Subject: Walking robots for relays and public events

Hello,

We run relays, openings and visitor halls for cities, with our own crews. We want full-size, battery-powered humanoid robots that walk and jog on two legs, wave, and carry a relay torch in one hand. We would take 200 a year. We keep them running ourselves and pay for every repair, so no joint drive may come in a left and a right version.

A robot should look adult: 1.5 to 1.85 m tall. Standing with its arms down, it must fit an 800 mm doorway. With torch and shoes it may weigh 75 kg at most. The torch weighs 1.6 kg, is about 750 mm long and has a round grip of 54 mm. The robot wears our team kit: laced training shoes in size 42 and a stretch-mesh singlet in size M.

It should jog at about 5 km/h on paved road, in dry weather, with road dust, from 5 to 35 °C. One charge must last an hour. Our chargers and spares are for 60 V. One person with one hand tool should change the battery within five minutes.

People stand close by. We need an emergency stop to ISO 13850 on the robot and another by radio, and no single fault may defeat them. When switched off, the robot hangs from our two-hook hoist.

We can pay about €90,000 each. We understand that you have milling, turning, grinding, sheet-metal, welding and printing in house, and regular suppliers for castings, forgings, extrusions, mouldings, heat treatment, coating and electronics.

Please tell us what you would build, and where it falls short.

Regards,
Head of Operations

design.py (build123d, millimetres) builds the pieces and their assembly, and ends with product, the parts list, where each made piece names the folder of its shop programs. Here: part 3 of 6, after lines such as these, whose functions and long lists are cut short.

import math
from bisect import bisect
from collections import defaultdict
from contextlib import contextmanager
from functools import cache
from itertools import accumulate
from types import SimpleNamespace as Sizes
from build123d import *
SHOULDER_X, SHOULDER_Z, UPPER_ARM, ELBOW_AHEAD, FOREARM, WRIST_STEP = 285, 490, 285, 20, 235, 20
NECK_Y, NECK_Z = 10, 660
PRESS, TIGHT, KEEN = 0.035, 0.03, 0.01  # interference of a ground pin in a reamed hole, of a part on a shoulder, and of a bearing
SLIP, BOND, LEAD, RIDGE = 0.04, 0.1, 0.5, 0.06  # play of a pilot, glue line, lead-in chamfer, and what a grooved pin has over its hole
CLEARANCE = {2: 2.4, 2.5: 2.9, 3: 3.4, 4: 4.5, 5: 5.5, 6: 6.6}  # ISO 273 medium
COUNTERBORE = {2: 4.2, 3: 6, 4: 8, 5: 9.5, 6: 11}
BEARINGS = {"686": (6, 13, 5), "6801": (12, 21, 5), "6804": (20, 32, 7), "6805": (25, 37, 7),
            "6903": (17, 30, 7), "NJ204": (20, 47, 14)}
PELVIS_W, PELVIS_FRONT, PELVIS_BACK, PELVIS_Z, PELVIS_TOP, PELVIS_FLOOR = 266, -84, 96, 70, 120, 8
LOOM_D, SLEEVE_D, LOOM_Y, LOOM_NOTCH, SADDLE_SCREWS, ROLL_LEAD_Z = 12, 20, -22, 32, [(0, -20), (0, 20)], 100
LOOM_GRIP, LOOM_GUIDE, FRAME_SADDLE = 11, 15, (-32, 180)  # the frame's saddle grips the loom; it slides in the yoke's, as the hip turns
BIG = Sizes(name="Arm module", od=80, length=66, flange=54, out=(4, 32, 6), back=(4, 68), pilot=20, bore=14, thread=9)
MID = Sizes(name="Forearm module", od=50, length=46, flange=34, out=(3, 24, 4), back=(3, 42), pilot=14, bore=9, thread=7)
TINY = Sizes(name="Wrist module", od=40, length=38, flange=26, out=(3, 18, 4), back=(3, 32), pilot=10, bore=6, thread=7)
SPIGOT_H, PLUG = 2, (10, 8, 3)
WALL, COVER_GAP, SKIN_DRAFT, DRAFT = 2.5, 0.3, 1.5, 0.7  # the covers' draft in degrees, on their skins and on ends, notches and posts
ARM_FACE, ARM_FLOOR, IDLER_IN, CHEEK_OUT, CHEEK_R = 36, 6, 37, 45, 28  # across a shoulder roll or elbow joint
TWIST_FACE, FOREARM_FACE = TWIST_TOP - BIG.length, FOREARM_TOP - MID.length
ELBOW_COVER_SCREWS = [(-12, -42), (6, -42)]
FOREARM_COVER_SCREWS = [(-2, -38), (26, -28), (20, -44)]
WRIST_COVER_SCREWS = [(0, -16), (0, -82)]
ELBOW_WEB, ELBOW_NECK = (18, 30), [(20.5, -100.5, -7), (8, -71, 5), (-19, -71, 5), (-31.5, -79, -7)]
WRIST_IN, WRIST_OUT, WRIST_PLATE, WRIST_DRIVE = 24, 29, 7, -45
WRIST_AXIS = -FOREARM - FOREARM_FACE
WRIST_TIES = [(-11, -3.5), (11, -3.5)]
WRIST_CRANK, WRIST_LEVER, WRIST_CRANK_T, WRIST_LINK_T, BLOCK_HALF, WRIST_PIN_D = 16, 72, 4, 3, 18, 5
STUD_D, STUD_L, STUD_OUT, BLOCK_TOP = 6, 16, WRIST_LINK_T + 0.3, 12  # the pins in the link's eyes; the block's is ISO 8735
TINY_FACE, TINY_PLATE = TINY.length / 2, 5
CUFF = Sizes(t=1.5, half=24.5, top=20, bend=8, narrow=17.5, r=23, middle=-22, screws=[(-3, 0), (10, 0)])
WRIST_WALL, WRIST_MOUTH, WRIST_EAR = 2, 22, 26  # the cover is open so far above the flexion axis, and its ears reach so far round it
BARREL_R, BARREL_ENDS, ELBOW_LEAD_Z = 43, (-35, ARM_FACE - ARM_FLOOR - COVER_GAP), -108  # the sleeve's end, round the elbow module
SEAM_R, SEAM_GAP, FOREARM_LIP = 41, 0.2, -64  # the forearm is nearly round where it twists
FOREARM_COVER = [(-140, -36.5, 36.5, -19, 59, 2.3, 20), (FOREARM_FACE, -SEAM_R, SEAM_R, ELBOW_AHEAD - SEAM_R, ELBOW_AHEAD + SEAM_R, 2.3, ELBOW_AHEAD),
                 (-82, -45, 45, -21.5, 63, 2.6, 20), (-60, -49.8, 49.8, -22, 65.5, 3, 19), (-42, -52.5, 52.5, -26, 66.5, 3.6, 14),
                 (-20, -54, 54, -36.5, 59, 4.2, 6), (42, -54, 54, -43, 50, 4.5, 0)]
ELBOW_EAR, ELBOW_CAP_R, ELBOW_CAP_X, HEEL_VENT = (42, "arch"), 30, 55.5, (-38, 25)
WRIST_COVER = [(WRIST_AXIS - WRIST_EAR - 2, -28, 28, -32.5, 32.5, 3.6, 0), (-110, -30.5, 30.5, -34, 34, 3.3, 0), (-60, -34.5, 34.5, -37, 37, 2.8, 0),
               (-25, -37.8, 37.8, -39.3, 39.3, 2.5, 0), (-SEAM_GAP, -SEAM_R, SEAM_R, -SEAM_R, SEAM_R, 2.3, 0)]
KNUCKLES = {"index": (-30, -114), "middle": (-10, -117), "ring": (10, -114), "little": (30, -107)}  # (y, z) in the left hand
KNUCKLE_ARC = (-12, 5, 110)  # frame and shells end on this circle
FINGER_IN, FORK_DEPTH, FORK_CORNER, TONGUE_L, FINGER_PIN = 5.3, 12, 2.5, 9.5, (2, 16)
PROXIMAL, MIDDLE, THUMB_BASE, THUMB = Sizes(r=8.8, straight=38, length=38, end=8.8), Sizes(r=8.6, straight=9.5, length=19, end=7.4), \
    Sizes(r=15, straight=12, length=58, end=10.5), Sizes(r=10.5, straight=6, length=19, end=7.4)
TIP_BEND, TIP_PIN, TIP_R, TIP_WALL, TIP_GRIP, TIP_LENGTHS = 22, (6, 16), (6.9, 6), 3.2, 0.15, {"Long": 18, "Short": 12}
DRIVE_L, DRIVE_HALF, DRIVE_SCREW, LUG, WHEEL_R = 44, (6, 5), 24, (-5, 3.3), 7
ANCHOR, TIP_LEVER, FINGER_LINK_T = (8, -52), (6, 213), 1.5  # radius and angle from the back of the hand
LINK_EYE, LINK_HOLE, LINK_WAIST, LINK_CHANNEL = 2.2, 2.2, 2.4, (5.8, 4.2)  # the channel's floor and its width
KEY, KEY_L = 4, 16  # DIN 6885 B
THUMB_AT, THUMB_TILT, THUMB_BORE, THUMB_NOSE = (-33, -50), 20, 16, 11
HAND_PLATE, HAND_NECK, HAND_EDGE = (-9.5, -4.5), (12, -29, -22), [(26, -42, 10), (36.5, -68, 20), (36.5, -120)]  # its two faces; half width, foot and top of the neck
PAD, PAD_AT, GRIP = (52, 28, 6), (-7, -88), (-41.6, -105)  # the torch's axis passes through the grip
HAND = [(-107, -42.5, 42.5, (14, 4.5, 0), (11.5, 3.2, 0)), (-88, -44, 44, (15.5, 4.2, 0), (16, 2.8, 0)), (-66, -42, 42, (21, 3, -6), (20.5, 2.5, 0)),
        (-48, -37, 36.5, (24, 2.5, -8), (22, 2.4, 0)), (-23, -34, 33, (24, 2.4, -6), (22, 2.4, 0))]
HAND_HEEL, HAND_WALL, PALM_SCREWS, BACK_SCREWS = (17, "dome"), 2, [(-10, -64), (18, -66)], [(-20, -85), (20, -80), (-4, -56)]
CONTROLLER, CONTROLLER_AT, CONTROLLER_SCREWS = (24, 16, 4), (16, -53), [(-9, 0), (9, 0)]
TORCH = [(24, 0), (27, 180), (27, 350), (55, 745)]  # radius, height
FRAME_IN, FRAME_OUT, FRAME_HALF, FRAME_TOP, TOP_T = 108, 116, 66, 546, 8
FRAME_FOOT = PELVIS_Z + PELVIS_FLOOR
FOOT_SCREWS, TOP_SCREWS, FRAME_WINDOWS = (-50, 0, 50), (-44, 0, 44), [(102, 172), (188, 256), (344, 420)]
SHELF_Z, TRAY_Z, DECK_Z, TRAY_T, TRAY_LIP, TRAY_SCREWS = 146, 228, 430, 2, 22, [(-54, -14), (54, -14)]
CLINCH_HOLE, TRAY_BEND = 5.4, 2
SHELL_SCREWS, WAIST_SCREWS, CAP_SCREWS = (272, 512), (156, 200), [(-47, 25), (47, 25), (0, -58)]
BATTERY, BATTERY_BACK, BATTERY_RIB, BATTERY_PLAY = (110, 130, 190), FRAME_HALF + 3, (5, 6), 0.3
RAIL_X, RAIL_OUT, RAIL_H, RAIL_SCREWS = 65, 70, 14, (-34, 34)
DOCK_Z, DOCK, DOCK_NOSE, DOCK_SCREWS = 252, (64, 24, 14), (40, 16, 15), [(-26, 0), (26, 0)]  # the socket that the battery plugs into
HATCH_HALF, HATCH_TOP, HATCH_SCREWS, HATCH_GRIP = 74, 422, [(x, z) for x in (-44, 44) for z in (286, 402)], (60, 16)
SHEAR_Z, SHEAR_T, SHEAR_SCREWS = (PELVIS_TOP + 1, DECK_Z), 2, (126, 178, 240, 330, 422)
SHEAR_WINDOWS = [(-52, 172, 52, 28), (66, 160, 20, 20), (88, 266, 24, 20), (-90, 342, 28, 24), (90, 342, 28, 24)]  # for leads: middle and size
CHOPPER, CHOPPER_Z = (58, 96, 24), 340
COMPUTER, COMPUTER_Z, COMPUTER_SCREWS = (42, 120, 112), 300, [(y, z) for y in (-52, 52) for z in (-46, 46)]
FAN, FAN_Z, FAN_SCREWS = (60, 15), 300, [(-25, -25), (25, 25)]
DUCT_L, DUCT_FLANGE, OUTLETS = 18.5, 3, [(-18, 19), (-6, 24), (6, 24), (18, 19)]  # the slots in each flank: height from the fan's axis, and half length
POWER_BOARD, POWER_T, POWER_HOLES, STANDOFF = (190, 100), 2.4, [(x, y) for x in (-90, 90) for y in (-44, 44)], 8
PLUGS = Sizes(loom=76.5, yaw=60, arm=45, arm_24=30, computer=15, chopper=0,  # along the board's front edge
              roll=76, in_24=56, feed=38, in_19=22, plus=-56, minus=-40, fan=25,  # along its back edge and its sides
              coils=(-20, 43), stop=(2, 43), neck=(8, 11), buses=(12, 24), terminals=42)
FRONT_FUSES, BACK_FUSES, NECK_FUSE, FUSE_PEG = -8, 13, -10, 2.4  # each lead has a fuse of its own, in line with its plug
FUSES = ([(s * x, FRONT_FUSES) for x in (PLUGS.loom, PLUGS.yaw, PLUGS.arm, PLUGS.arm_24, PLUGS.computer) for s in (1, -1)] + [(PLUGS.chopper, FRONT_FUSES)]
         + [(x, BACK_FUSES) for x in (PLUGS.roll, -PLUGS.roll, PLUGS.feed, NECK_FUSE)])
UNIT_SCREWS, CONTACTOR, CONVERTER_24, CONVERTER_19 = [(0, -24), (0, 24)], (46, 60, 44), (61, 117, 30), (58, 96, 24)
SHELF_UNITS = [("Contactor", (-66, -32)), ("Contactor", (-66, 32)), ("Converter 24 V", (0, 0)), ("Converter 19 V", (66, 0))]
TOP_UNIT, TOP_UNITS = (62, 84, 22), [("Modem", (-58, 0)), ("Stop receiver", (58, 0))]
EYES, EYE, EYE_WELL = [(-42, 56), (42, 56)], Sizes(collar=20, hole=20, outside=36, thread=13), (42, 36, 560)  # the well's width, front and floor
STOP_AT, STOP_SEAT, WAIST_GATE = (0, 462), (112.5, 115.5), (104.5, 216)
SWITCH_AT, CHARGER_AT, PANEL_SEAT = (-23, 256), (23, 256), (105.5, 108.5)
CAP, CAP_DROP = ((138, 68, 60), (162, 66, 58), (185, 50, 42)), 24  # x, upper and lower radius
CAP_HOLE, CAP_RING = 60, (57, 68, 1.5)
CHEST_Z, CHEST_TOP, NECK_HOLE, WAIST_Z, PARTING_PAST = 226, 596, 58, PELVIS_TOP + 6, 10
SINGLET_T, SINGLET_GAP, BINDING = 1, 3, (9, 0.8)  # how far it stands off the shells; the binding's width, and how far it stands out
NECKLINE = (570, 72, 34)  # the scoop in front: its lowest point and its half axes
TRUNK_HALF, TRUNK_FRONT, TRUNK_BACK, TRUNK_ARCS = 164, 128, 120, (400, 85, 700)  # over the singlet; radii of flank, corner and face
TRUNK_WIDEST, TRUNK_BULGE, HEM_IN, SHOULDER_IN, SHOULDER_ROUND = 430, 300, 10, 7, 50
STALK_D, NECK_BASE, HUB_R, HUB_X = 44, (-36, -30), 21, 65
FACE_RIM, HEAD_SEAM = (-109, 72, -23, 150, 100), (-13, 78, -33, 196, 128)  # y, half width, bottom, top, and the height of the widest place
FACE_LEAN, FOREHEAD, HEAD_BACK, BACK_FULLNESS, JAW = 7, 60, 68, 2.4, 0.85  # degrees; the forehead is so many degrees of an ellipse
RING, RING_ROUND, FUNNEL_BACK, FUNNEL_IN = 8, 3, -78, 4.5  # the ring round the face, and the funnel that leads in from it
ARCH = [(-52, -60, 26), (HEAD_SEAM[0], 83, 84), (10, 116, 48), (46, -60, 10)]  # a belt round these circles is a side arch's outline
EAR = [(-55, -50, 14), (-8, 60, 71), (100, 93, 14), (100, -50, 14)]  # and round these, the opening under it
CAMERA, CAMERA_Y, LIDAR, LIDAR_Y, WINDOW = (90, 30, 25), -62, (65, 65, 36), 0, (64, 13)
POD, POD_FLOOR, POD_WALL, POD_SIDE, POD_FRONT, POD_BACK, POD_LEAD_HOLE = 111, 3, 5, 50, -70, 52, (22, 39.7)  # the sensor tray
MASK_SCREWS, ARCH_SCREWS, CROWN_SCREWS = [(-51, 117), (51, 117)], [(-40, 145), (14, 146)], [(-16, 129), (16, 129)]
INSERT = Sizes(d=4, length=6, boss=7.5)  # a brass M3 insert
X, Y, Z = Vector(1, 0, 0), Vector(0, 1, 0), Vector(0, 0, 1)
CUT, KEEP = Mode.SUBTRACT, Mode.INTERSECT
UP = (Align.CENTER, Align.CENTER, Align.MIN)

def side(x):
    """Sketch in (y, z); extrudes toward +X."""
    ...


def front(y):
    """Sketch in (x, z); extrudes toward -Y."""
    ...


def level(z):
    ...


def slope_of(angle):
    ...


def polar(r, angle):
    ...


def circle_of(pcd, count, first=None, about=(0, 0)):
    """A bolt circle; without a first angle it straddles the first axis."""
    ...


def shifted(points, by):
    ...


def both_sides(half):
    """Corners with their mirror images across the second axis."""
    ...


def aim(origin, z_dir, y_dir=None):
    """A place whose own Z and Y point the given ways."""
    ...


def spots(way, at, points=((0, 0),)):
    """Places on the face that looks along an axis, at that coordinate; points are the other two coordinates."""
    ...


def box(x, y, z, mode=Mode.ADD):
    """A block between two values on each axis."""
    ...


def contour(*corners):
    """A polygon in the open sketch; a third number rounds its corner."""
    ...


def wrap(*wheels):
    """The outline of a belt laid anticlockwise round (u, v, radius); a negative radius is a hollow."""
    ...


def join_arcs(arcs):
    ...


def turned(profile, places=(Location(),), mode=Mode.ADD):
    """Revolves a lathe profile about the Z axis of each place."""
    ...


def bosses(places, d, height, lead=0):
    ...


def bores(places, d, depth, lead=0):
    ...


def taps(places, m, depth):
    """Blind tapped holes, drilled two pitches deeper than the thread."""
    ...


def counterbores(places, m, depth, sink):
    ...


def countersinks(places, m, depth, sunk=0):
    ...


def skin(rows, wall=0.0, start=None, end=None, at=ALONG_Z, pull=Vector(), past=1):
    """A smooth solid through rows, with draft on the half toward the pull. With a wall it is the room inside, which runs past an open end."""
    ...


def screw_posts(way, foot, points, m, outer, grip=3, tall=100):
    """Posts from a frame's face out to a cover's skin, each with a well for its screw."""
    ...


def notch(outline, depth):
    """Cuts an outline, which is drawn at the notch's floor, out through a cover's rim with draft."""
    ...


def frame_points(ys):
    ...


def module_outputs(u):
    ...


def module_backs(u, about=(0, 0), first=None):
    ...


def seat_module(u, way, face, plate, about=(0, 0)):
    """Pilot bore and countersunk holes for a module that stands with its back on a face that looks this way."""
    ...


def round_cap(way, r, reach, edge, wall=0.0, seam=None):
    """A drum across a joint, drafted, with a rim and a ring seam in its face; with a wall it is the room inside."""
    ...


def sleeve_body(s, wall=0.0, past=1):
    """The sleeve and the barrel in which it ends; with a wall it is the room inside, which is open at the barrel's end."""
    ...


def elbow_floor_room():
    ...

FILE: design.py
def make_elbow_cover(s):
    """Half of the black sleeve, which runs from the upper arm down round the elbow."""
    with BuildPart() as cover:
        add(sleeve_body(s))
        outer = cover.part
        add(sleeve_body(s, WALL), mode=CUT)
        box((-s * 60, s * COVER_GAP / 2), (-90, 60), (-190, 10), CUT)
        if s > 0:
            add(elbow_floor_room(), mode=CUT)
        with BuildSketch(front(40)):  # for the forearm's lead
            wrap((-s * 5, ELBOW_LEAD_Z, 4.3), (s * 2, ELBOW_LEAD_Z, 4))
        extrude(amount=30, mode=CUT)
        screw_posts(s * X, ELBOW_WEB[s > 0], [ELBOW_COVER_SCREWS[s > 0]], 3, outer)
    return cover.part


def forearm_body(s, wall=0.0, past=1):
    """Its taper runs on into the wrist cover's, and is cut off at the seam."""
    seam = Plane((0, 0, FOREARM_FACE + SEAM_GAP - past * bool(wall)), z_dir=(-s * slope_of(DRAFT), 0, 1))
    return [skin(FOREARM_COVER, wall, end=ELBOW_EAR, pull=s * X).split(seam), round_cap(s * X, ELBOW_CAP_R, ELBOW_CAP_X, 3.5, wall)]


def elbow_notch(s):
    """The room between the forearm's ears, in which the sleeve swings."""
    with BuildSketch(side(s * (IDLER_IN + 1)), mode=Mode.PRIVATE) as outline:
        contour((-60, 60), (-60, FOREARM_LIP), (12, FOREARM_LIP), (44, -20), (64, -4), (72, 60))
    return extrude(outline.sketch, -s * (IDLER_IN + 2), taper=-DRAFT, mode=Mode.PRIVATE)


def make_forearm_cover(s):
    """Half of the silver shell, which tapers from a round ear over the elbow and a heel behind it to the twist seam."""
    with BuildPart() as cover:
        add(forearm_body(s))
        outer = cover.part
        add(forearm_body(s, WALL), mode=CUT)
        box((-s * 60, s * COVER_GAP / 2), (-60, 90), (-120, 60), CUT)
        add(elbow_notch(s), mode=CUT)
        with BuildSketch(front(90)):
            wrap((-s * 5, HEEL_VENT[0], 4), (s * HEEL_VENT[1], HEEL_VENT[0], 3.5))
        extrude(amount=40, mode=CUT)
        screw_posts(s * X, s * CHEEK_OUT, FOREARM_COVER_SCREWS, 3, outer)
    return cover.part


WRIST_PIN = polar(WRIST_CRANK, 90 - WRIST_LEVER)
WRIST_LINK = WRIST_DRIVE - WRIST_AXIS


def wrist_cheek():
    wrap((0, WRIST_AXIS, 8), (0, WRIST_DRIVE, 20), (17, 0, 0), (-17, 0, 0), (0, WRIST_DRIVE, 20))


def wrist_cheek_holes(y):
    thick = WRIST_OUT - WRIST_IN
    bores(spots(Y, y, [(0, WRIST_AXIS)]), 7, thick)
    bores(spots(Y, y, WRIST_COVER_SCREWS), 3, thick)


def make_wrist_fork():
    with BuildPart() as fork:
        with BuildSketch(front(WRIST_OUT)):
            wrist_cheek()
        extrude(amount=WRIST_OUT - WRIST_IN)
        box((-16, 16), (-WRIST_IN, WRIST_IN), (-WRIST_PLATE, 0))
        wrist_cheek_holes(WRIST_OUT)
        seat_module(TINY, -Y, WRIST_IN, WRIST_OUT - WRIST_IN, (0, WRIST_DRIVE))
        bores(spots(Z, 0), MID.pilot, WRIST_PLATE)
        bores(spots(Z, 0, module_outputs(MID)), CLEARANCE[3], WRIST_PLATE)
        taps(spots(-Y, -WRIST_IN, WRIST_TIES), 3, 8)
    return fork.part


def make_wrist_cheek():
    with BuildPart() as cheek:
        with BuildSketch(front(-WRIST_IN)):
            wrist_cheek()
        extrude(amount=WRIST_OUT - WRIST_IN)
        wrist_cheek_holes(-WRIST_IN)
        countersinks(spots(-Y, -WRIST_OUT, WRIST_TIES), 3, WRIST_OUT - WRIST_IN)
    return cheek.part


def wrist_bush_profile():
    bore, reach = (WRIST_PIN_D + SLIP) / 2, WRIST_IN - BLOCK_HALF - 0.1
    return [(bore, -reach), (4.3, -reach, 0.3), (4.3, 0), (3.5 + TIGHT / 2, 0), (3.5 + TIGHT / 2, 4.5, 0.3), (bore, 4.5)]


def make_wrist_bush():
    with BuildPart() as bush:
        turned(wrist_bush_profile())
    return bush.part


def make_wrist_crank(journal=STUD_D):
    """Steel, with its pin in one piece with it; a screw's head keeps the link on."""
    pin = [(0, WRIST_CRANK)]
    with BuildPart() as crank:
        with BuildSketch():
            wrap((0, 0, 14), (0, WRIST_CRANK, 5.5))
        extrude(amount=WRIST_CRANK_T)
        bosses(spots(Z, WRIST_CRANK_T, pin), journal, STUD_OUT, 0.3 + (journal - STUD_D) / 2)
        bores(spots(-Z, 0), TINY.pilot, WRIST_CRANK_T, LEAD)
        countersinks(spots(Z, WRIST_CRANK_T, module_outputs(TINY)), 3, WRIST_CRANK_T)
        bores(spots(-Z, 0, pin), 4, WRIST_CRANK_T + STUD_OUT)
    return crank.part


def make_wrist_link():
    with BuildPart() as link:
        with BuildSketch():
            wrap((0, 0, 5.3), (-13.7, -12, -10), (-13.7, 12 - WRIST_LINK, -10), (0, -WRIST_LINK, 5.3), (13.7, 12 - WRIST_LINK, -10), (13.7, -12, -10))
            with Locations((0, 0), (0, -WRIST_LINK)):
                Circle((STUD_D + SLIP) / 2, mode=CUT)
        extrude(amount=WRIST_LINK_T)
    return link.part


def make_wrist_stud():
    """A hardened dowel with a tapped end, which is z = 0."""
    with BuildPart() as stud:
        turned([(0, -STUD_L), ((STUD_D + KEEN) / 2, -STUD_L, LEAD), ((STUD_D + KEEN) / 2, 0, 0.3), (0, 0)])
        bores(spots(Z, 0), 4, 8)
    return stud.part


def make_wrist_block():
    """Swings on two pins in the wrist fork and carries the deviation module."""
    below = (0, -WRIST_STEP)
    with BuildPart() as block:
        with BuildSketch(side(TINY_FACE)):
            contour((-BLOCK_HALF, BLOCK_TOP), (-BLOCK_HALF, -38, 9), (BLOCK_HALF, -38, 9), (BLOCK_HALF, BLOCK_TOP))
        extrude(amount=TINY_PLATE)
        with BuildSketch(side(-8)):
            contour((-BLOCK_HALF, BLOCK_TOP), (-BLOCK_HALF, -7), (BLOCK_HALF, -7), (BLOCK_HALF, BLOCK_TOP))
            with Locations(below):
                Circle(TINY.od / 2 + 0.5, mode=CUT)
        extrude(amount=TINY_FACE + 8)
        with BuildSketch(side(-8)):
            contour(*both_sides([(BLOCK_HALF, BLOCK_TOP - 1), (BLOCK_HALF, BLOCK_TOP), (5, BLOCK_TOP, 6.5), (5, CUFF.top)]))
        extrude(amount=CUFF.half - CUFF.bend + 8)
        taps(spots(Z, CUFF.top, CUFF.screws), 3, 8)
        seat_module(TINY, -X, TINY_FACE, TINY_PLATE, below)
        for s in (1, -1):
            bores(spots(s * Y, s * BLOCK_HALF), WRIST_PIN_D, 5.5)
        bores(spots(-Y, -BLOCK_HALF, [WRIST_PIN]), STUD_D, STUD_L - STUD_OUT + 0.6, 0.3)
    return block.part


def make_wrist_cover():
    """Front and back halves are alike. They carry the forearm's taper on, and end in round ears on both sides of the cuff."""
    mouth, floor = WRIST_AXIS + WRIST_MOUTH, WRIST_IN + 0.2
    with BuildPart() as cover:
        add(outer := skin(WRIST_COVER, pull=Y))
        add(skin(WRIST_COVER, WRIST_WALL, pull=Y), mode=CUT)
        box((-60, 60), (-60, COVER_GAP / 2), (-180, 10), CUT)
        with BuildSketch(side(-60)):
            contour((-1, mouth + floor * slope_of(DRAFT)), (floor, mouth, 4), (floor, -180), (-1, -180))
        extrude(amount=120, mode=CUT)
        with BuildSketch(front(WRIST_OUT + 6), mode=Mode.PRIVATE) as beyond:
            contour(*both_sides([(40, -180), (40, WRIST_AXIS + 5)]))
            with BuildSketch(mode=CUT):
                wrap((0, WRIST_AXIS, WRIST_EAR - 0.2), (34, WRIST_AXIS + 30, 0), (-34, WRIST_AXIS + 30, 0))
        notch(beyond, WRIST_OUT + 6 - WRIST_IN)
        screw_posts(Y, WRIST_OUT, WRIST_COVER_SCREWS, 3, outer)
    return cover.part


def cuff_outline(s):
    """The cheek at +X or -X as (y, z), up to its bend; the one at +X is cut away for the link."""
    top = CUFF.top - CUFF.bend
    half = [(CUFF.r, CUFF.middle - CUFF.r, CUFF.r - 0.01), (CUFF.r, top - 1, 3), (CUFF.narrow, top - 1), (CUFF.narrow, 2 * CUFF.top)]
    relief = [(-CUFF.narrow, 2 * CUFF.top), (-CUFF.narrow, -1, 3), (-CUFF.r, -8, 6), (-CUFF.r, CUFF.middle - CUFF.r, CUFF.r - 0.01)]
    contour(*(half + relief if s > 0 else both_sides(half)))


def make_wrist_cuff():
    """A saddle of sheet over the wrist block, which swings with it between the cover's ears."""
    with BuildPart() as cuff:
        with BuildSketch(front(CUFF.r)):
            outside, inside = (both_sides([(CUFF.half + t, -2 * CUFF.r), (CUFF.half + t, CUFF.top + t, CUFF.bend + t)]) for t in (CUFF.t, 0))
            contour(*outside, *inside[::-1])
        extrude(amount=2 * CUFF.r)
        with BuildPart(mode=KEEP):
            for s in (1, -1):
                with BuildSketch(side(0)):
                    cuff_outline(s)
                extrude(amount=s * 2 * CUFF.half)
        bores(spots(Z, CUFF.top + CUFF.t, CUFF.screws), CLEARANCE[3], CUFF.t)
    return cuff.part


# ================================================================ hand; the palm faces -X
def make_finger_drive():
    """Worm gear motor. Its output lies along Y, and the wheel's case has a lug for the fingertip's link."""
    x, y = DRIVE_HALF
    with BuildPart() as drive:
        with BuildSketch(front(y)):
            contour((-x, DRIVE_L), (-x, 8), (-4.8, 5), (-4.8, -4.8, 4.7), (4.8, -4.8, 4.7), (4.8, 5), (x, 8), (x, DRIVE_L))
        extrude(amount=2 * y)
        with BuildSketch(front(LUG[1])):
            wrap((0, 0, WHEEL_R), (*polar(*ANCHOR), 2.4))
        extrude(amount=LUG[1] - LUG[0])
        bores(spots(Y, y), 7.06, 2 * y)
        bores(spots(Y, LUG[1], [polar(*ANCHOR)]), 2, LUG[1] - LUG[0])
        bores(spots(X, x, [(0, DRIVE_SCREW)]), 2, 2 * x)
    return drive.part


def make_finger_hub():
    """The worm wheel's hub, with a square bore."""
    with BuildPart() as hub:
        with BuildSketch():
            Circle(3.5)
            Rectangle(KEY - TIGHT, KEY - TIGHT, mode=CUT)
        extrude(amount=FINGER_IN - 0.1, both=True)
    return hub.part


def make_finger_key():
    with BuildPart() as key:
        Box(KEY, KEY, KEY_L)
    return key.part


def link_section(link, blunt=0):
    """Half the section of a turned link: a ball at its root, a straight part, and a taper to a ball or, so far short of that, to a flat end."""
    root, waist, end = (0, 0, link.r), (0, -link.straight, link.r), (0, -link.length, link.end)
    with BuildSketch(mode=Mode.PRIVATE) as section:
        wrap(*([root, waist, end, waist] if link.straight < link.length else [root, end]))
        with Locations((0, faced := link.r - 0.1)):
            Rectangle(2 * link.r, faced + link.length + (-blunt if blunt else link.end), align=(Align.MIN, Align.MAX), mode=KEEP)
    return section.face()


def turn_link(link, blunt=0):
    add(revolve(Plane.XZ * link_section(link, blunt), Axis.Z, mode=Mode.PRIVATE))


def fork_slot(bottom, top):
    """The slot between two cheeks, from its rounded bottom out through the link's end."""
    with BuildSketch(side(0), mode=Mode.PRIVATE) as slot:
        contour(*both_sides([(FINGER_IN, bottom, FORK_CORNER), (FINGER_IN, top)]))
    extrude(slot.sketch, 20, both=True, mode=CUT)


def knuckle_fork(broached):
    """Clears a drive's nose between two cheeks, which have a square hole for the key."""
    fork_slot(-FORK_DEPTH, 20)
    if broached:
        Box(KEY + KEEN, 40, KEY + KEEN, mode=CUT)
    else:
        bores(spots(Y, 20), KEY, 40)


def tip_place(link):
    """Where a fingertip sits on a link's end ball, bent toward the palm."""
    return Pos(0, 0, -link.length) * Rot(0, 180 + TIP_BEND, 0) * Pos(0, 0, math.sqrt(link.end ** 2 - TIP_PIN[0] ** 2 / 4))


def tip_pin_hole(link):
    bores([tip_place(link) * Pos(0, 0, 1)], TIP_PIN[0], TIP_PIN[1] / 2 + 2.5)


def make_finger(broached=True):
    floor, width = LINK_CHANNEL
    with BuildPart() as finger:
        turn_link(PROXIMAL)
        knuckle_fork(broached)
        fork_slot(FORK_DEPTH - PROXIMAL.length, -60)
        box((-10, floor), (FINGER_IN - width, FINGER_IN), (-PROXIMAL.length, 0), CUT)
        bores(spots(Y, PROXIMAL.r, [(0, -PROXIMAL.length)]), 2, 2 * PROXIMAL.r)
    return finger.part


def make_middle_link():
    """Its tongue swings in the finger's fork, with the link beside it."""
    with BuildPart() as link:
        turn_link(MIDDLE)
        for y0, y1 in ((-10, LUG[0]), (LUG[1], 10)):
            box((-10, 10), (y0, y1), (-TONGUE_L, 10), CUT)
        bores(spots(Y, LUG[1]), 2 + BOND, LUG[1] - LUG[0])
        bores(spots(Y, LUG[1], [polar(*TIP_LEVER)]), 2, 7)
        tip_pin_hole(MIDDLE)
    return link.part


def make_fingertip(length):
    """A rubber thimble, pushed onto a pin."""
    (root, end), bore, deep = TIP_R, (TIP_PIN[0] - TIP_GRIP) / 2, length - TIP_WALL
    with BuildPart() as tip:
        with BuildSketch(Plane.XZ):
            wrap((root, 0, 0), (0, length - end, end), (-root, 0, 0))
            split(bisect_by=Plane.YZ)
        revolve(axis=Axis.Z)
        turned([(0, 0), (bore, 0), (bore - deep * slope_of(DRAFT), deep, 1), (0, deep)], mode=CUT)
    return tip.part


def tip_pin(knuckle, curl):
    """Where the fingertip's link pin lies, as (x, z) from the knuckle."""
    joint, lever = polar(PROXIMAL.length, -90 - knuckle), polar(TIP_LEVER[0], TIP_LEVER[1] - knuckle - curl)
    return joint[0] + lever[0], joint[1] + lever[1]


FINGER_LINK = math.dist(polar(*ANCHOR), tip_pin(0, 0))


def make_finger_link():
    with BuildPart() as link:
        with BuildSketch():
            Rectangle(LINK_WAIST, FINGER_LINK, align=(Align.CENTER, Align.MAX))
            with Locations((0, 0), (0, -FINGER_LINK)):
                Circle(LINK_EYE)
                Circle(LINK_HOLE / 2, mode=CUT)
        extrude(amount=FINGER_LINK_T)
    return link.part


THUMB_SUNK = math.sqrt(THUMB_BORE ** 2 / 4 - DRIVE_HALF[1] ** 2) - DRIVE_HALF[0]  # its screw draws the drive so far aside, until two edges lie in the bore
THUMB_PLACE = aim((0, -THUMB_SUNK, -THUMB_BASE.length), Z, X)
THUMB_SEAT = DRIVE_HALF[0] + 3.5


def make_thumb_base(broached=True):
    """The ball of the thumb, which swings across the palm; the thumb's own drive lies in its bore."""
    end = THUMB_NOSE - THUMB_BASE.length
    with BuildPart() as base:
        turn_link(THUMB_BASE, THUMB_NOSE)
        bores(spots(-Z, end), THUMB_BORE, DRIVE_L + 0.5 - THUMB_NOSE)
        bores(spots(-Z, end), 4, -end)  # for the lead
        knuckle_fork(broached)
        counterbores([THUMB_PLACE * p for p in spots(X, THUMB_BASE.r, [(0, DRIVE_SCREW)])], 2, THUMB_BASE.r, THUMB_BASE.r - THUMB_SEAT)
    return base.part


def make_thumb(broached=True):
    with BuildPart() as thumb:
        turn_link(THUMB)
        knuckle_fork(broached)
        tip_pin_hole(THUMB)
    return thumb.part


def along_thumb(reach):
    """A point on the line from the thumb's root into the palm, as (y, z)."""
    return shifted([polar(reach, THUMB_TILT)], THUMB_AT)[0]


def thumb_room(inward=0.0):
    wrap((*along_thumb(inward), THUMB_BASE.r + 1), (*along_thumb(-40), THUMB_BASE.r + 1))


def drive_screw_points():
    return [(y, z + DRIVE_SCREW) for y, z in KNUCKLES.values()] + [along_thumb(DRIVE_SCREW)]


def make_hand_frame(s=1):
    """A flange on the wrist, and a plate with a bed for each of five drives; s = -1 is the right hand's."""
    (palm, back), (half, foot, top), bed = HAND_PLATE, HAND_NECK, DRIVE_HALF[1] + 0.1
    with BuildPart() as frame:
        with BuildSketch(side(palm)):
            contour(*both_sides([(half, top), (half, foot - 5, 6.5), *HAND_EDGE]))
            with Locations(KNUCKLE_ARC[:2]):
                Circle(KNUCKLE_ARC[2], mode=KEEP)
            with BuildSketch(mode=CUT):
                thumb_room()
        extrude(amount=back - palm)
        box((-TINY_FACE, palm), (-half, half), (foot, top))
        with BuildSketch(side(-TINY_FACE - TINY_PLATE)):
            wrap((0, 0, 14), (-half, top, 0), (-half, foot, 0), (half, foot, 0), (half, top, 0))
        extrude(amount=TINY_PLATE)
        with BuildSketch(side(-DRIVE_HALF[0])):
            for at, turn in [*((knuckle, 0) for knuckle in KNUCKLES.values()), (THUMB_AT, THUMB_TILT - 90)]:
                with Locations(Pos(at) * Rot(0, 0, turn)):
                    RectangleRounded(2 * bed, DRIVE_L + 3.5, 3.2, align=(Align.CENTER, Align.MIN))
        extrude(amount=back + DRIVE_HALF[0], mode=CUT)
        bores(spots(X, -TINY_FACE), TINY.pilot, TINY_PLATE, LEAD)
        countersinks(spots(-X, -TINY_FACE - TINY_PLATE, module_outputs(TINY)), 3, TINY_PLATE)
        countersinks(spots(-X, palm, drive_screw_points()), 2, back - palm)
        bores(spots(X, back, PALM_SCREWS + BACK_SCREWS + shifted(CONTROLLER_SCREWS, CONTROLLER_AT)), 2, back - palm)
        if s < 0:
            mirror(about=Plane.XZ, mode=Mode.REPLACE)
    return frame.part


def hand_body(way, wall=0.0, past=1):
    """The palm's form toward -X, or the back's toward +X."""
    rows = [(z, -forms[way > 0][0], forms[way > 0][0], y0, y1, *forms[way > 0][1:]) for z, y0, y1, *forms in HAND]
    heel = Plane((0, 0, HAND[-1][0] - 0.3 - wall), z_dir=(-way * slope_of(SKIN_DRAFT), 0, -1))
    return skin(rows, wall, end=HAND_HEEL, pull=way * X, past=past).split(heel)


def make_hand_shell(way, s=1):
    """The palm, with an opening for its pad, or the back of the hand; s = -1 is the right hand's."""
    half, foot, _ = HAND_NECK
    with BuildPart() as shell:
        add(outer := hand_body(way))
        add(hand_body(way, HAND_WALL), mode=CUT)
        box((-way * 40, way * COVER_GAP / 2), (-60, 60), (-120, 0), CUT)
        turned([(0, 0), (KNUCKLE_ARC[2] + 0.3, 0), (KNUCKLE_ARC[2] + 0.3 - 30 * slope_of(DRAFT), 30), (0, 30)], spots(way * X, 0, [KNUCKLE_ARC[:2]]), KEEP)
        with BuildSketch(side(way * 26), mode=Mode.PRIVATE) as thumb:
            thumb_room()
        openings = [thumb]
        if way < 0:
            with BuildSketch(side(-26), mode=Mode.PRIVATE) as pad, Locations((PAD_AT[0], PAD_AT[1] - 10)):
                RectangleRounded(PAD[0] + 0.4, PAD[1] + 20.4, 6)
            with BuildSketch(side(-26), mode=Mode.PRIVATE) as neck:
                contour(*both_sides([(half + 0.5, foot - 0.5, 1), (half + 0.5, 0)]))
            openings += [pad, neck]
        for opening in openings:
            notch(opening, -way * 27)
        screw_posts(way * X, HAND_PLATE[way > 0], BACK_SCREWS if way > 0 else PALM_SCREWS, 2, outer)
        if s < 0:
            mirror(about=Plane.XZ, mode=Mode.REPLACE)
    return shell.part


def make_palm_pad():
    with BuildPart() as pad:
        with BuildSketch():
            RectangleRounded(*PAD[:2], 6)
        extrude(amount=PAD[2])
    return pad.part


def make_hand_controller():
    with BuildPart() as unit:
        Box(*CONTROLLER, align=UP)
        bores(spots(Z, CONTROLLER[2], CONTROLLER_SCREWS), CLEARANCE[2], CONTROLLER[2])
    return unit.part


def make_torch():
    r, top = TORCH[-1]
    with BuildPart() as torch:
        with BuildSketch(Plane.XZ):
            with BuildLine():
                Polyline(TORCH[2], TORCH[1], TORCH[0], (0, 0), (0, top - 40), (r - 9, top - 40), (r - 2, top), TORCH[-1])
                TangentArc(*TORCH[2:], tangent=(0, 1))
            make_face()
        revolve(axis=Axis.Z)
        with Locations((0, 0, top)), PolarLocations(r, 24):
            Box(16, 5, 20, mode=CUT)
    return torch.part


# ================================================================ trunk frame
FRAME_T = FRAME_OUT - FRAME_IN
TRAYS = (SHELF_Z, TRAY_Z, DECK_Z)


def tray_screw_points(z):
    return shifted(TRAY_SCREWS, (0, z))

def make_side_plate():
    """Both sides are alike; the plate lies about x = 0."""
    half, shoulder, saddle = FRAME_T / 2, (0, SHOULDER_Z), shifted([p[::-1] for p in SADDLE_SCREWS], FRAME_SADDLE)
    with BuildPart() as plate:
        with BuildSketch(side(-half)):
            contour((8 - FRAME_HALF, FRAME_FOOT), (FRAME_HALF - 8, FRAME_FOOT), (FRAME_HALF, FRAME_FOOT + 24), (FRAME_HALF, FRAME_TOP),
                    (-FRAME_HALF, FRAME_TOP), (-FRAME_HALF, FRAME_FOOT + 24))
            for z0, z1 in FRAME_WINDOWS:
                with Locations((0, (z0 + z1) / 2)):
                    RectangleRounded(84, z1 - z0, 12, mode=CUT)
            with Locations((0, FAN_Z)):
                Circle(FAN[0] / 2 - 2, mode=CUT)
        extrude(amount=FRAME_T)
        bores(spots(X, half, [shoulder]), BIG.pilot, FRAME_T)
        through = module_backs(BIG, shoulder) + shifted(COMPUTER_SCREWS, (0, COMPUTER_Z)) + [p for z in TRAYS for p in tray_screw_points(z)]
        bores(spots(X, half, through), CLEARANCE[4], FRAME_T)
        bores(spots(X, half, shifted(FAN_SCREWS, (0, FAN_Z)) + shifted(CAP_SCREWS, shoulder) + saddle), 4, FRAME_T)
        taps(spots(-Z, FRAME_FOOT, [(0, y) for y in FOOT_SCREWS]), 4, 10)
        taps(spots(Z, FRAME_TOP, [(0, y) for y in TOP_SCREWS]), 4, 10)
        for s in (1, -1):
            taps(spots(s * Y, s * FRAME_HALF, [(0, z) for z in SHELL_SCREWS + WAIST_SCREWS]), 4, 9)
        taps(spots(-Y, -FRAME_HALF, [(0, z) for z in SHEAR_SCREWS]), 4, 9.5)
    return plate.part


def make_shear_panel():
    """Closes the front of the frame, so that it cannot sway sideways; X is across and Y is up."""
    with BuildPart() as panel:
        with BuildSketch():
            with Locations((0, sum(SHEAR_Z) / 2)):
                RectangleRounded(2 * FRAME_OUT, SHEAR_Z[1] - SHEAR_Z[0], 3)
            with Locations(*[(s * FRAME_OUT, z) for s in (1, -1) for z in (*WAIST_SCREWS, SHELL_SCREWS[0])]):
                SlotOverall(24, 16, mode=CUT)  # for the shells' posts
            for x, z, *size in [*SHEAR_WINDOWS, (0, DOCK_Z, DOCK_NOSE[0] + 1, DOCK_NOSE[1] + 1)]:
                with Locations((x, z)):
                    RectangleRounded(*size, 4, mode=CUT)
            with Locations(*post_points(SHEAR_SCREWS), *shifted(DOCK_SCREWS, (0, DOCK_Z)), *shifted(UNIT_SCREWS, (0, CHOPPER_Z))):
                Circle(CLEARANCE[4] / 2, mode=CUT)
        extrude(amount=SHEAR_T)
    return panel.part


def unit_screw_points(units):
    return [p for _, at in units for p in shifted(UNIT_SCREWS, at)]


def rail_screw_points():
    return [(s * RAIL_X, y) for s in (1, -1) for y in RAIL_SCREWS]


def make_top_plate():
    top = FRAME_TOP + TOP_T
    with BuildPart() as plate:
        with BuildSketch(level(FRAME_TOP)):
            contour((-FRAME_OUT, -56, 4), (FRAME_OUT, -56, 4), (FRAME_OUT, 56, 4), (52, FRAME_HALF, 20), (-52, FRAME_HALF, 20), (-FRAME_OUT, 56, 4))
            with Locations((-86, 0), (86, 0)):
                RectangleRounded(30, 80, 8, mode=CUT)
            with Locations((0, -36)):
                RectangleRounded(70, 22, 8, mode=CUT)
        extrude(amount=TOP_T)
        seat_module(MID, Z, top, TOP_T, (0, NECK_Y))
        bores(spots(Z, top, frame_points(TOP_SCREWS) + unit_screw_points(TOP_UNITS)), CLEARANCE[4], TOP_T)
        bores(spots(Z, top, EYES), 8, TOP_T)
    return plate.part


def make_tray():
    """Three alike carry the converters, the battery and the power board; the top face is z = 0."""
    with BuildPart() as tray:
        with BuildSketch(front(FRAME_HALF)):
            w, t = FRAME_IN, TRAY_T
            contour((-w, -TRAY_LIP), (-w, 0, TRAY_BEND + t), (w, 0, TRAY_BEND + t), (w, -TRAY_LIP),
                    (w - t, -TRAY_LIP), (w - t, -t, TRAY_BEND), (t - w, -t, TRAY_BEND), (t - w, -TRAY_LIP))
        extrude(amount=2 * FRAME_HALF)
        bores(spots(Z, 0, unit_screw_points(SHELF_UNITS) + rail_screw_points()), CLEARANCE[4], TRAY_T)
        bores(spots(Z, 0, POWER_HOLES), CLEARANCE[3], TRAY_T)
        for s in (1, -1):
            bores(spots(s * X, s * FRAME_IN, TRAY_SCREWS), CLINCH_HOLE, TRAY_T)
    return tray.part


def make_battery_rail():
    """Holds one rib of the battery down on its tray; the right rail is the left one turned half round."""
    inner, end = BATTERY[0] / 2 + BATTERY_PLAY, FRAME_HALF
    with BuildPart() as rail:
        with BuildSketch():
            contour((inner, 6 - end), (inner + 2, -end), (RAIL_OUT, -end), (RAIL_OUT, end), (inner + 2, end), (inner, end - 6))
        extrude(amount=RAIL_H)
        box((inner, inner + BATTERY_RIB[0]), (-end, end), (0, BATTERY_RIB[1] + BATTERY_PLAY), CUT)
        taps(spots(-Z, 0, [(RAIL_X, y) for y in RAIL_SCREWS]), 4, 9)
        for s in (1, -1):
            taps(spots(s * Y, s * end, [(RAIL_X, RAIL_H / 2)]), 4, 9)
    return rail.part


def dock_nose(face, grow=0.0):
    with BuildSketch(face, mode=Mode.PRIVATE) as nose:
        RectangleRounded(DOCK_NOSE[0] + 2 * grow, DOCK_NOSE[1] + 2 * grow, 4 + grow)
    return nose.sketch


def make_battery():
    """Slides in from behind on two ribs and plugs itself in; its ears are screwed to the rails' ends."""
    rib, nose = BATTERY[0] / 2 + BATTERY_RIB[0], BATTERY_BACK - BATTERY[1]
    with BuildPart() as battery:
        with BuildSketch(), Locations((0, BATTERY_BACK - BATTERY[1] / 2)):
            RectangleRounded(*BATTERY[:2], 4)
        extrude(amount=BATTERY[2])
        with BuildSketch():
            contour((4 - rib, nose + 4), (rib - 4, nose + 4), (rib, nose + 14), (rib, FRAME_HALF), (-rib, FRAME_HALF), (-rib, nose + 14))
        extrude(amount=BATTERY_RIB[1])
        box((-RAIL_OUT, RAIL_OUT), (FRAME_HALF, BATTERY_BACK), (0, RAIL_H))
        bores(spots(Y, BATTERY_BACK, [(s * RAIL_X, RAIL_H / 2) for s in (1, -1)]), CLEARANCE[4], BATTERY_BACK - FRAME_HALF)
        bores(spots(Y, BATTERY_BACK, shifted(HATCH_SCREWS, (0, -TRAY_Z))), 4, 10)
        extrude(dock_nose(Plane(aim((0, nose, DOCK_Z - TRAY_Z), Y)), BATTERY_PLAY), DOCK_NOSE[2] - 6, mode=CUT)
    return battery.part


def make_battery_socket():
    """Stands on the panel's front, which is z = 0, and reaches through it with its nose."""
    with BuildPart() as dock:
        add(make_unit(DOCK, DOCK_SCREWS))
        extrude(dock_nose(Plane.XY), -DOCK_NOSE[2])
    return dock.part


def make_clinch_nut():
    with BuildPart() as nut:
        turned([(2, -0.9), (CLINCH_HOLE / 2, -0.9), (CLINCH_HOLE / 2, 0), (3.95, 0), (3.95, 2), (2, 2)])
    return nut.part


def make_standoff():
    with BuildPart() as standoff:
        with BuildSketch():
            RegularPolygon(2.75, 6, major_radius=False)
            Circle(1.5, mode=CUT)
        extrude(amount=STANDOFF)
    return standoff.part


def make_unit(size, screws=UNIT_SCREWS, m=4):
    """A cased unit that stands on z = 0, with tapped holes in its base."""
    with BuildPart() as unit:
        with BuildSketch():
            RectangleRounded(*size[:2], 4)
        extrude(amount=size[2])
        bores(spots(-Z, 0, screws), m, 2.5 * m)
    return unit.part


def make_computer():
    """Stands on its finned side, which faces the fan."""
    thick, *face = COMPUTER
    with BuildPart() as computer:
        add(make_unit((*face, thick), COMPUTER_SCREWS))
        with GridLocations(9, 1, 9, 1):
            Box(6, face[1], 8, align=UP, mode=CUT)
    return computer.part


def make_fan():
    with BuildPart() as fan:
        with BuildSketch():
            RectangleRounded(FAN[0], FAN[0], 4)
            Circle(FAN[0] / 2 - 1.5, mode=CUT)
            with PolarLocations(19, 7):
                Rectangle(22, 3, rotation=20)
            Circle(12)
            with Locations(*circle_of(math.hypot(50, 50), 4)):
                Circle(CLEARANCE[4] / 2, mode=CUT)
        extrude(amount=FAN[1])
    return fan.part


def make_fan_duct():
    """Leads a fan's air out to the slots in the shells' flank, so that none of it turns back."""
    with BuildPart() as duct:
        with BuildSketch():
            RectangleRounded(FAN[0], FAN[0], 4)
        extrude(amount=DUCT_FLANGE)
        bosses(spots(Z, 0), FAN[0] - 0.5, DUCT_L)
        bores(spots(Z, DUCT_L), FAN[0] - 4, DUCT_L)
        bores(spots(Z, DUCT_FLANGE, FAN_SCREWS), CLEARANCE[4], DUCT_FLANGE)
    return duct.part


def make_power_board():
    with BuildPart() as board:
        with BuildSketch():
            Rectangle(*POWER_BOARD)
            with Locations(*POWER_HOLES):
                Circle(1.6, mode=CUT)
            with Locations(*FUSES):
                Circle(FUSE_PEG / 2, mode=CUT)
            with Locations((PLUGS.plus, PLUGS.terminals), (PLUGS.minus, PLUGS.terminals)):
                Circle(5.3 / 2, mode=CUT)  # under the screw terminals
        extrude(amount=POWER_T)
    return board.part


def make_lifting_eye():
    """DIN 580; a hook goes through it along Y. Its ring has an eight-sided section"""
    stock = (EYE.outside - EYE.hole) / 2
    with BuildPart() as eye:
        turned([(0, -EYE.thread), (4, -EYE.thread, 1), (4, 0), (EYE.collar / 2, 0), (EYE.collar / 2, 3), (5, 6), (0, 6)])
        turned([(d / 2, z, stock / 4) for d, z in ((EYE.hole, 0), (EYE.outside, 0), (EYE.outside, stock), (EYE.hole, stock))],
               spots(Y, -stock / 2, [(0, EYE.outside / 2 + 0.5)]))
    return eye.part


def make_stop_button():
    """Mushroom button for a 22 mm panel hole; the panel's face is z = 0."""
    with BuildPart() as button:
        turned([(0, -34), (10, -34), (10, -16), (11, -16), (11, 0), (14.5, 0), (14.5, 6), (9, 6), (9, 12), (19, 12), (19, 20, 4), (0, 20)])
    return button.part


def make_panel_fitting(socket):
    """A push switch or a round socket for a 16 mm panel hole; the panel's face is z = 0."""
    mouth = [(6, 2), (6, -6), (0, -6)] if socket else [(6, 2), (6, 2.5), (0, 2.5)]
    with BuildPart() as fitting:
        turned([(0, -18), (7, -18), (7, -10), (8, -10), (8, 0), (9.5, 0), (9.5, 2, LEAD), *mouth])
    return fitting.part


# ================================================================ trunk covers and singlet
def cap_outline(station, grow=0):
    _, upper, lower = station
    wrap((0, 0, upper + grow), (0, -CAP_DROP, lower + grow))


def cap_body(wall=0.0):
    sections = []
    for station, x in zip(CAP, (CAP[0][0] - wall, CAP[1][0] - wall / 3, CAP[2][0] - wall)):
        with BuildSketch(side(x), mode=Mode.PRIVATE) as outline:
            cap_outline(station, -wall)
        sections.append(outline.sketch)
    return loft(sections, ruled=True, mode=Mode.PRIVATE)


def make_shoulder_cap():
    """The black boss that shows in the singlet's armhole; drawn about the shoulder axis, on the left."""
    with BuildPart(mode=Mode.PRIVATE) as reach:
        add(outer := cap_body())
        box((FRAME_OUT, CAP[0][0]), (-70, 70), (-90, 70))
    with BuildPart() as cap:
        add(outer)
        add(cap_body(WALL), mode=CUT)
        bores(spots(X, CAP[2][0]), CAP_HOLE, WALL)
        screw_posts(X, FRAME_OUT, CAP_SCREWS, 4, reach.part)
    return cap.part


def shoulder_ring_profile():
    bore, rim, spigot = CAP_RING[0] / 2, CAP_RING[1] / 2, (CAP_HOLE - 2 * BOND) / 2
    return [(bore, -WALL), (spigot, -WALL, 0.3), (spigot, 0), (rim, 0), (rim, CAP_RING[2], LEAD), (bore, CAP_RING[2], LEAD)]


def make_shoulder_ring():
    """The bright rim of the shoulder cap's opening."""
    with BuildPart() as ring:
        turned(shoulder_ring_profile())
    return ring.part


def post_points(heights):
    return [(x, z) for z in heights for x, _ in frame_points([0])]


def trunk_outline(depths, inset=0.0):
    """The trunk's plan where it is widest: each quarter has a flank, a corner and a face arc."""
    (flank, corner, face), arcs = TRUNK_ARCS, []
    for sx, sy in ((1, 1), (-1, 1), (-1, -1), (1, -1)):
        a, b = Vector(TRUNK_HALF - flank, 0), Vector(0, depths[sy > 0] - face)
        along = ((flank - corner) ** 2 - (face - corner) ** 2) / 2 / (b - a).length + (b - a).length / 2
        c = a + (b - a).normalized() * along + Z.cross(b - a).normalized() * math.sqrt((flank - corner) ** 2 - along ** 2)
        ways = [X, (c - a).normalized(), (c - b).normalized(), Y]
        quarter = [[centre + way.normalized() * (r - inset) for way in (u, u + v, v)] for centre, r, u, v in zip((a, c, b), TRUNK_ARCS, ways, ways[1:])]
        arcs += [[Vector(sx * p.X, sy * p.Y) for p in arc[::sx * sy]] for arc in quarter[::sx * sy]]
    join_arcs(arcs)


@cache
def trunk_body(inset, top, depths=(TRUNK_FRONT, TRUNK_BACK)):
    """The side line from hem to shoulder, swept round the plan."""
    core, hem = SHOULDER_IN + SHOULDER_ROUND + 4, PELVIS_TOP - 10
    with BuildSketch(mode=Mode.PRIVATE) as plan:
        trunk_outline(depths)
    with BuildSketch(front(0), mode=Mode.PRIVATE) as line, Locations((TRUNK_HALF, 0)):
        wrap((-HEM_IN - inset, hem, 0), (-TRUNK_BULGE, TRUNK_WIDEST, TRUNK_BULGE - inset),
             (-SHOULDER_IN - SHOULDER_ROUND, top - SHOULDER_ROUND + inset, SHOULDER_ROUND - inset), (-core, top, 0), (-core, hem, 0))
    with BuildPart(mode=Mode.PRIVATE) as body:
        sweep(line.sketch, plan.sketch.wire())
        with BuildSketch(level(hem)):
            trunk_outline(depths, core)
        extrude(amount=top - hem)
    return body.part


def chest_body(s, wall=0.0, past=1, foot=CHEST_Z, head=CHEST_TOP + 20):
    """The shells' form, which leans and lies past the parting to give the half toward s its draft."""
    depths, lean, run = [d + PARTING_PAST for d in (TRUNK_FRONT, TRUNK_BACK)], Pos(0, 0, CHEST_TOP) * Rot(-s * DRAFT, 0, 0) * Pos(0, 0, -CHEST_TOP), past * bool(wall)
    with BuildPart(mode=Mode.PRIVATE) as body:
        add(lean * Pos(0, -s * PARTING_PAST, 0) * trunk_body(SINGLET_GAP + wall, CHEST_TOP - wall, tuple(depths)))
        with BuildSketch(side(-200)):
            rise = 150 * slope_of(DRAFT)
            contour((-s * 5, foot - run), (s * 145, foot - run + rise), (s * 145, head + run - rise), (-s * 5, head + run))
        extrude(amount=400, mode=KEEP)
    return body.part


def waist_body(wall=0.0, past=1):
    return chest_body(1, wall, past, WAIST_Z, CHEST_Z - 0.5)


def hatch_room(gap=0.0):
    with BuildSketch(front(200), mode=Mode.PRIVATE) as outline:
        half, top = HATCH_HALF + gap, HATCH_TOP + gap
        contour((-half, CHEST_Z - 5), (half, CHEST_Z - 5), (half, top, 8 + gap), (-half, top, 8 + gap))
    return extrude(outline.sketch, 200 - BATTERY_BACK, dir=-Y, mode=Mode.PRIVATE)


def screw_towers(way, foot, points, outer, m=4, grip=3, tall=70):
    """Square towers from the frame out to a trunk cover's skin, each with a well for its screw."""
    def tower(width, start):
        with BuildSketch(front(foot + way.Y * start), mode=Mode.PRIVATE) as plan, Locations(*points):
            Rectangle(width, width)
        return extrude(plan.sketch, tall, dir=way, taper=-DRAFT, mode=Mode.PRIVATE)

    add(tower(COUNTERBORE[m] + 3, 0) & outer)
    add(tower(COUNTERBORE[m], grip), mode=CUT)
    bores(spots(-way, foot, points), CLEARANCE[m], grip)


def fitting_seats(seat, points, d):
    """Flat seats in a cover's back for fittings that take a panel hole of this diameter."""
    inner, face = seat
    for x, z in points:
        for half, span, mode in ((0.75 * d + WALL, seat, Mode.ADD), (0.75 * d, (inner - 5, inner), CUT)):
            box((x - half, x + half), span, (z - half, z + half), mode)
    bores(spots(Y, face, points), d + 0.4, face - inner)


def eye_wells():
    width, nose, floor = EYE_WELL
    with BuildPart(mode=Mode.PRIVATE) as wells:
        with BuildSketch(front(nose)), Locations(*[(x, floor + 30) for x, _ in EYES]):
            RectangleRounded(width, 60, 8)
        extrude(amount=-90, taper=-DRAFT)
    return wells.part


def make_chest_shell(s):
    """s = -1 is the chest, s = 1 the back, which has the battery's opening, the wells of the lifting eyes and the stop button's seat."""
    with BuildPart() as shell:
        add(outer := chest_body(s))
        add(chest_body(s, WALL), mode=CUT)
        box((-200, 200), (-s * 200, s * COVER_GAP / 2), (200, 620), CUT)
        with BuildSketch(level(CHEST_TOP + 5)):
            wrap((0, NECK_Y, NECK_HOLE / 2), (0, NECK_Y - s * 20, NECK_HOLE / 2 + 0.3))
        extrude(amount=-35, mode=CUT)
        for x in (-FRAME_OUT - 100, FRAME_OUT):
            with BuildSketch(side(x)):
                with Locations((0, SHOULDER_Z)):
                    cap_outline(CAP[0], 0.5)
                for z, length in OUTLETS:
                    contour(*((s * y, FAN_Z + z + up) for y, up in ((-2, -3.8), (length + 2, -3.4), (length + 2, 3.4), (-2, 3.8))[::s]))
            extrude(amount=100, mode=CUT)
        screw_towers(s * Y, s * FRAME_HALF, post_points(SHELL_SCREWS), outer)
        if s > 0:
            add(hatch_room(COVER_GAP), mode=CUT)
            add(eye_wells(), mode=CUT)
            fitting_seats(STOP_SEAT, [STOP_AT], 22)
    return shell.part


def hatch_screw_points():
    return [(s * RAIL_X, TRAY_Z + RAIL_H / 2) for s in (1, -1)]


def make_battery_hatch():
    """Stays on the battery, with its switch and its charging socket; two screws free both. The cooling air comes in by its slots."""
    with BuildPart(mode=Mode.PRIVATE) as outer:
        add(chest_body(1))
        add(hatch_room(), mode=KEEP)
    with BuildPart() as hatch:
        add(outer.part)
        add(chest_body(1, WALL), mode=CUT)
        screw_towers(Y, BATTERY_BACK, HATCH_SCREWS + hatch_screw_points(), outer.part)
        with BuildSketch(front(200)):
            with Locations((0, 340)), GridLocations(66, 12, 2, 7):
                Rectangle(55, 5)
            with Locations((0, HATCH_SCREWS[1][1])):
                Rectangle(*HATCH_GRIP)
        extrude(amount=120, mode=CUT)
        fitting_seats(PANEL_SEAT, [SWITCH_AT, CHARGER_AT], 16)
    return hatch.part


def make_waist_shell():
    with BuildPart() as shell:
        add(outer := waist_body())
        add(waist_body(WALL), mode=CUT)
        box((-200, 200), (-200, COVER_GAP / 2), (100, 250), CUT)
        screw_towers(Y, FRAME_HALF, post_points(WAIST_SCREWS), outer)
        box((-4, 4), (WAIST_GATE[0], WAIST_GATE[0] + 2), (WAIST_GATE[1] - 4, WAIST_GATE[1] + 4))  # a pad for the sprue
    return shell.part


def make_collar():
    """The chest and back shells close on the groove in its foot."""
    inner, hole, under = MID.od / 2 + 1, NECK_HOLE / 2 - 0.2, CHEST_TOP - WALL - 1
    with BuildPart() as collar:
        turned([(inner, under - 2), (hole + 3, under - 2), (hole + 3, under), (hole, under), (hole, CHEST_TOP), (40, CHEST_TOP), (37, 603),
                (31, 613, 1.5), (STALK_D / 2 + 1, 613), (STALK_D / 2 + 1, 608), (inner, 604)])
    return collar.part


def singlet_openings(grow=0.0):
    """Neck and armholes."""
    with BuildPart(mode=Mode.PRIVATE) as openings:
        with BuildSketch(level(540)):
            half, chest, nape = 70 + grow, -80, 84 + grow
            contour((-half, chest), (half, chest), (half, nape, 20 + grow), (-half, nape, 20 + grow))
        extrude(amount=80)
        with BuildSketch(front(0)), Locations((0, NECKLINE[0] + NECKLINE[2])):
            Ellipse(NECKLINE[1] + grow, NECKLINE[2] + grow)
        extrude(amount=200)
        for x in (-200, 100):
            with BuildSketch(side(x)):
                wrap((0, SHOULDER_Z + 6, 76 + grow), (0, SHOULDER_Z - 62, 54 + grow))
            extrude(amount=100)
    return openings.part


def make_singlet():
    """Bound at hem, neck and armholes."""
    top, (width, proud) = CHEST_TOP + SINGLET_T, BINDING
    with BuildPart(mode=Mode.PRIVATE) as binding:
        add(singlet_openings(width))
        box((-200, 200), (-200, 200), (PELVIS_TOP - 5, PELVIS_TOP + width))
        add(trunk_body(-proud, top + proud), mode=KEEP)
    with BuildPart() as cloth:
        add(trunk_body(0, top))
        add(binding.part)
        add(trunk_body(SINGLET_T, CHEST_TOP), mode=CUT)
        box((-200, 200), (-200, 200), (0, PELVIS_TOP), CUT)
        add(singlet_openings(), mode=CUT)
        bores(spots(Y, 140, [STOP_AT]), 44, 40)
        bores(spots(Y, 140, [SWITCH_AT, CHARGER_AT]), 28, 40)
    return cloth.part


# ================================================================ neck and head
NECK_FACE = FRAME_TOP + TOP_T + MID.length
STALK_L = NECK_Z + NECK_BASE[0] - NECK_FACE
IDLER_HUB = TINY_FACE + TINY_PLATE + 1
IDLER_SEAT = IDLER_HUB + 2


def make_neck_bracket():
    with BuildPart() as bracket:
        with BuildSketch(side(TINY_FACE)):
            wrap((0, 0, HUB_R), (-12, NECK_BASE[0], 0), (12, NECK_BASE[0], 0))
        extrude(amount=TINY_PLATE)
        box((-15, TINY_FACE), (-15, 15), NECK_BASE)
        box((-3, 3), (0, 15), NECK_BASE, CUT)  # the head's lead comes out here
        seat_module(TINY, -X, TINY_FACE, TINY_PLATE)
        bores(spots(-Z, NECK_BASE[0]), MID.pilot, NECK_BASE[1] - NECK_BASE[0])
        bores(spots(-Z, NECK_BASE[0], module_outputs(MID)), CLEARANCE[3], NECK_BASE[1] - NECK_BASE[0])
    return bracket.part


def neck_pin_profile():
    """Pressed into the bracket, it carries the bearing in the head's idler hub."""
    bore, _, width = BEARINGS["6801"]
    tight, seat, journal, collar = (TINY.pilot + PRESS) / 2, TINY_PLATE - SPIGOT_H - 0.2, (bore + KEEN) / 2, IDLER_SEAT - TINY_FACE - TINY_PLATE
    return [(3.5, -seat), (tight, -seat, 0.3), (tight, 0), (7, 0), (7, collar), (journal, collar), (journal, collar + width, 0.3), (3.5, collar + width)]


def make_neck_pin():
    with BuildPart() as pin:
        turned(neck_pin_profile())
    return pin.part


def egg(y, half, bottom, top, widest, lean=0.0, inset=0.0):
    """An outline across Y, half an ellipse over a fuller jaw, whose plane leans forward about the level of the sensor tray."""
    slope, stretch = slope_of(lean), 1 / math.cos(math.radians(lean))
    plane = Plane((0, y + slope * (POD - widest), widest), x_dir=X, z_dir=(0, -1, -slope))
    wide, high, low = half - inset, (top - widest - inset) * stretch, (bottom - widest + inset) * stretch
    jaw = [plane.from_local_coords(p) for p in ((-wide, 0), (-wide, low), (0, low), (wide, low), (wide, 0))]
    return Wire([Edge.make_ellipse(wide, high, plane, 0, 180), *(Edge.make_bezier(*jaw[k:k + 3], weights=[1, JAW, 1]) for k in (0, 2))])


@cache
def head_body(wall=0.0):
    """The head's whole skin, or the room that lies a wall inside it."""
    (seam, *full), (rim, *face), turn = HEAD_SEAM, FACE_RIM, math.radians(FOREHEAD)
    reach, sag, outlines = (seam - rim) / math.sin(turn), 1 - math.cos(turn), []
    for k in range(6, -1, -1):
        angle = math.asin((seam - rim - wall) / reach) * k / 6
        share, steep = (1 - math.cos(angle)) / sag, math.tan(angle) / sag / reach
        sizes = [b + (a - b) * share + wall * inward * math.hypot(1, (a - b) * steep) for a, b, inward in zip(face, full, (-1, 1, -1, 0))]
        outlines.append(egg(seam - reach * math.sin(angle), *sizes, FACE_LEAN * k / 6))
    half, bottom, top, widest = sizes
    for u in (0.22, 0.44, 0.63, 0.79, 0.9, 0.96, 0.988, 0.999):
        k = (1 - u ** BACK_FULLNESS) ** (1 / BACK_FULLNESS)
        outlines.append(egg(seam + (HEAD_BACK - seam - wall) * u, half * k, widest + (bottom - widest) * k, widest + (top - widest) * k, widest))
    return Solid.make_loft(outlines)


def funnel(wall=0.0, back=FUNNEL_BACK):
    """The opening of the face, or the wall round it."""
    y, *face = FACE_RIM
    return Solid.make_loft([egg(y - 1, *face, FACE_LEAN, RING - wall), egg(back, *face, 0, RING + FUNNEL_IN - wall)], ruled=True)


def through_head(wheels, s, taper, grow=0.0):
    """An outline in side view, drawn out to one side with the draft of an arch's edges."""
    with BuildSketch(side(0), mode=Mode.PRIVATE) as outline:
        wrap(*((y, z, r + grow) for y, z, r in reversed(wheels)))
    return extrude(outline.sketch, 90, dir=s * X, taper=taper, mode=Mode.PRIVATE)


def insert_bosses(places, reach):
    """Bosses that stand on a cover's wall, each cored for an insert."""
    hole, spread = INSERT.d / 2, reach * slope_of(DRAFT)
    turned([(hole, 0), (INSERT.boss / 2, 0), (INSERT.boss / 2 + spread, -reach), (hole - spread, -reach), (hole, -INSERT.length)], places)


def mask_windows():
    """The camera's window, and the opening right through the head."""
    with BuildSketch(front(FUNNEL_BACK), mode=Mode.PRIVATE) as windows:
        with Locations((0, POD + POD_FLOOR + CAMERA[2] / 2)):
            SlotOverall(*WINDOW)
        contour((-64, -40), (64, -40), (64, POD - 1, 35), (-64, POD - 1, 35))
    return extrude(windows.sketch, WALL + 1, both=True, mode=Mode.PRIVATE)


def make_face_mask():
    """Forehead, ring and funnel in one moulding."""
    with BuildPart(mode=Mode.PRIVATE) as web:
        box((-80, 80), (FUNNEL_BACK - WALL, 0), (60, 200))
        add(mask_windows(), mode=CUT)
        box((-80, 80), (FUNNEL_BACK, 0), (-40, 200), CUT)
    with BuildPart(mode=Mode.PRIVATE) as room:
        add(head_body(WALL))
        add([through_head(ARCH, s, -DRAFT, COVER_GAP) for s in (1, -1)])
        add(funnel(WALL), mode=CUT)
    with BuildPart() as mask:
        add(head_body())
        box((-100, 100), (-150, HEAD_SEAM[0] - COVER_GAP / 2), (-60, 220), KEEP)
        add(funnel() - web.part, mode=CUT)
        fillet(mask.faces().filter_by(GeomType.PLANE).sort_by(Axis.Y)[0].edges(), RING_ROUND)
        add(room.part, mode=CUT)
        insert_bosses(spots(Y, POD_FRONT, MASK_SCREWS), POD_FRONT - FUNNEL_BACK)
    return mask.part


def make_crown_cap():
    """Comes off for camera and lidar."""
    with BuildPart() as cap:
        add(head_body())
        box((-100, 100), (HEAD_SEAM[0] + COVER_GAP / 2, 100), (-60, 220), KEEP)
        add(head_body(WALL), mode=CUT)
        for s in (1, -1):
            add(through_head(ARCH, s, -DRAFT, COVER_GAP), mode=CUT)
            add(through_head(EAR, s, 0), mode=CUT)
        screw_posts(Y, POD_BACK, CROWN_SCREWS, 3, head_body(WALL / 2), tall=20)
    return cap.part
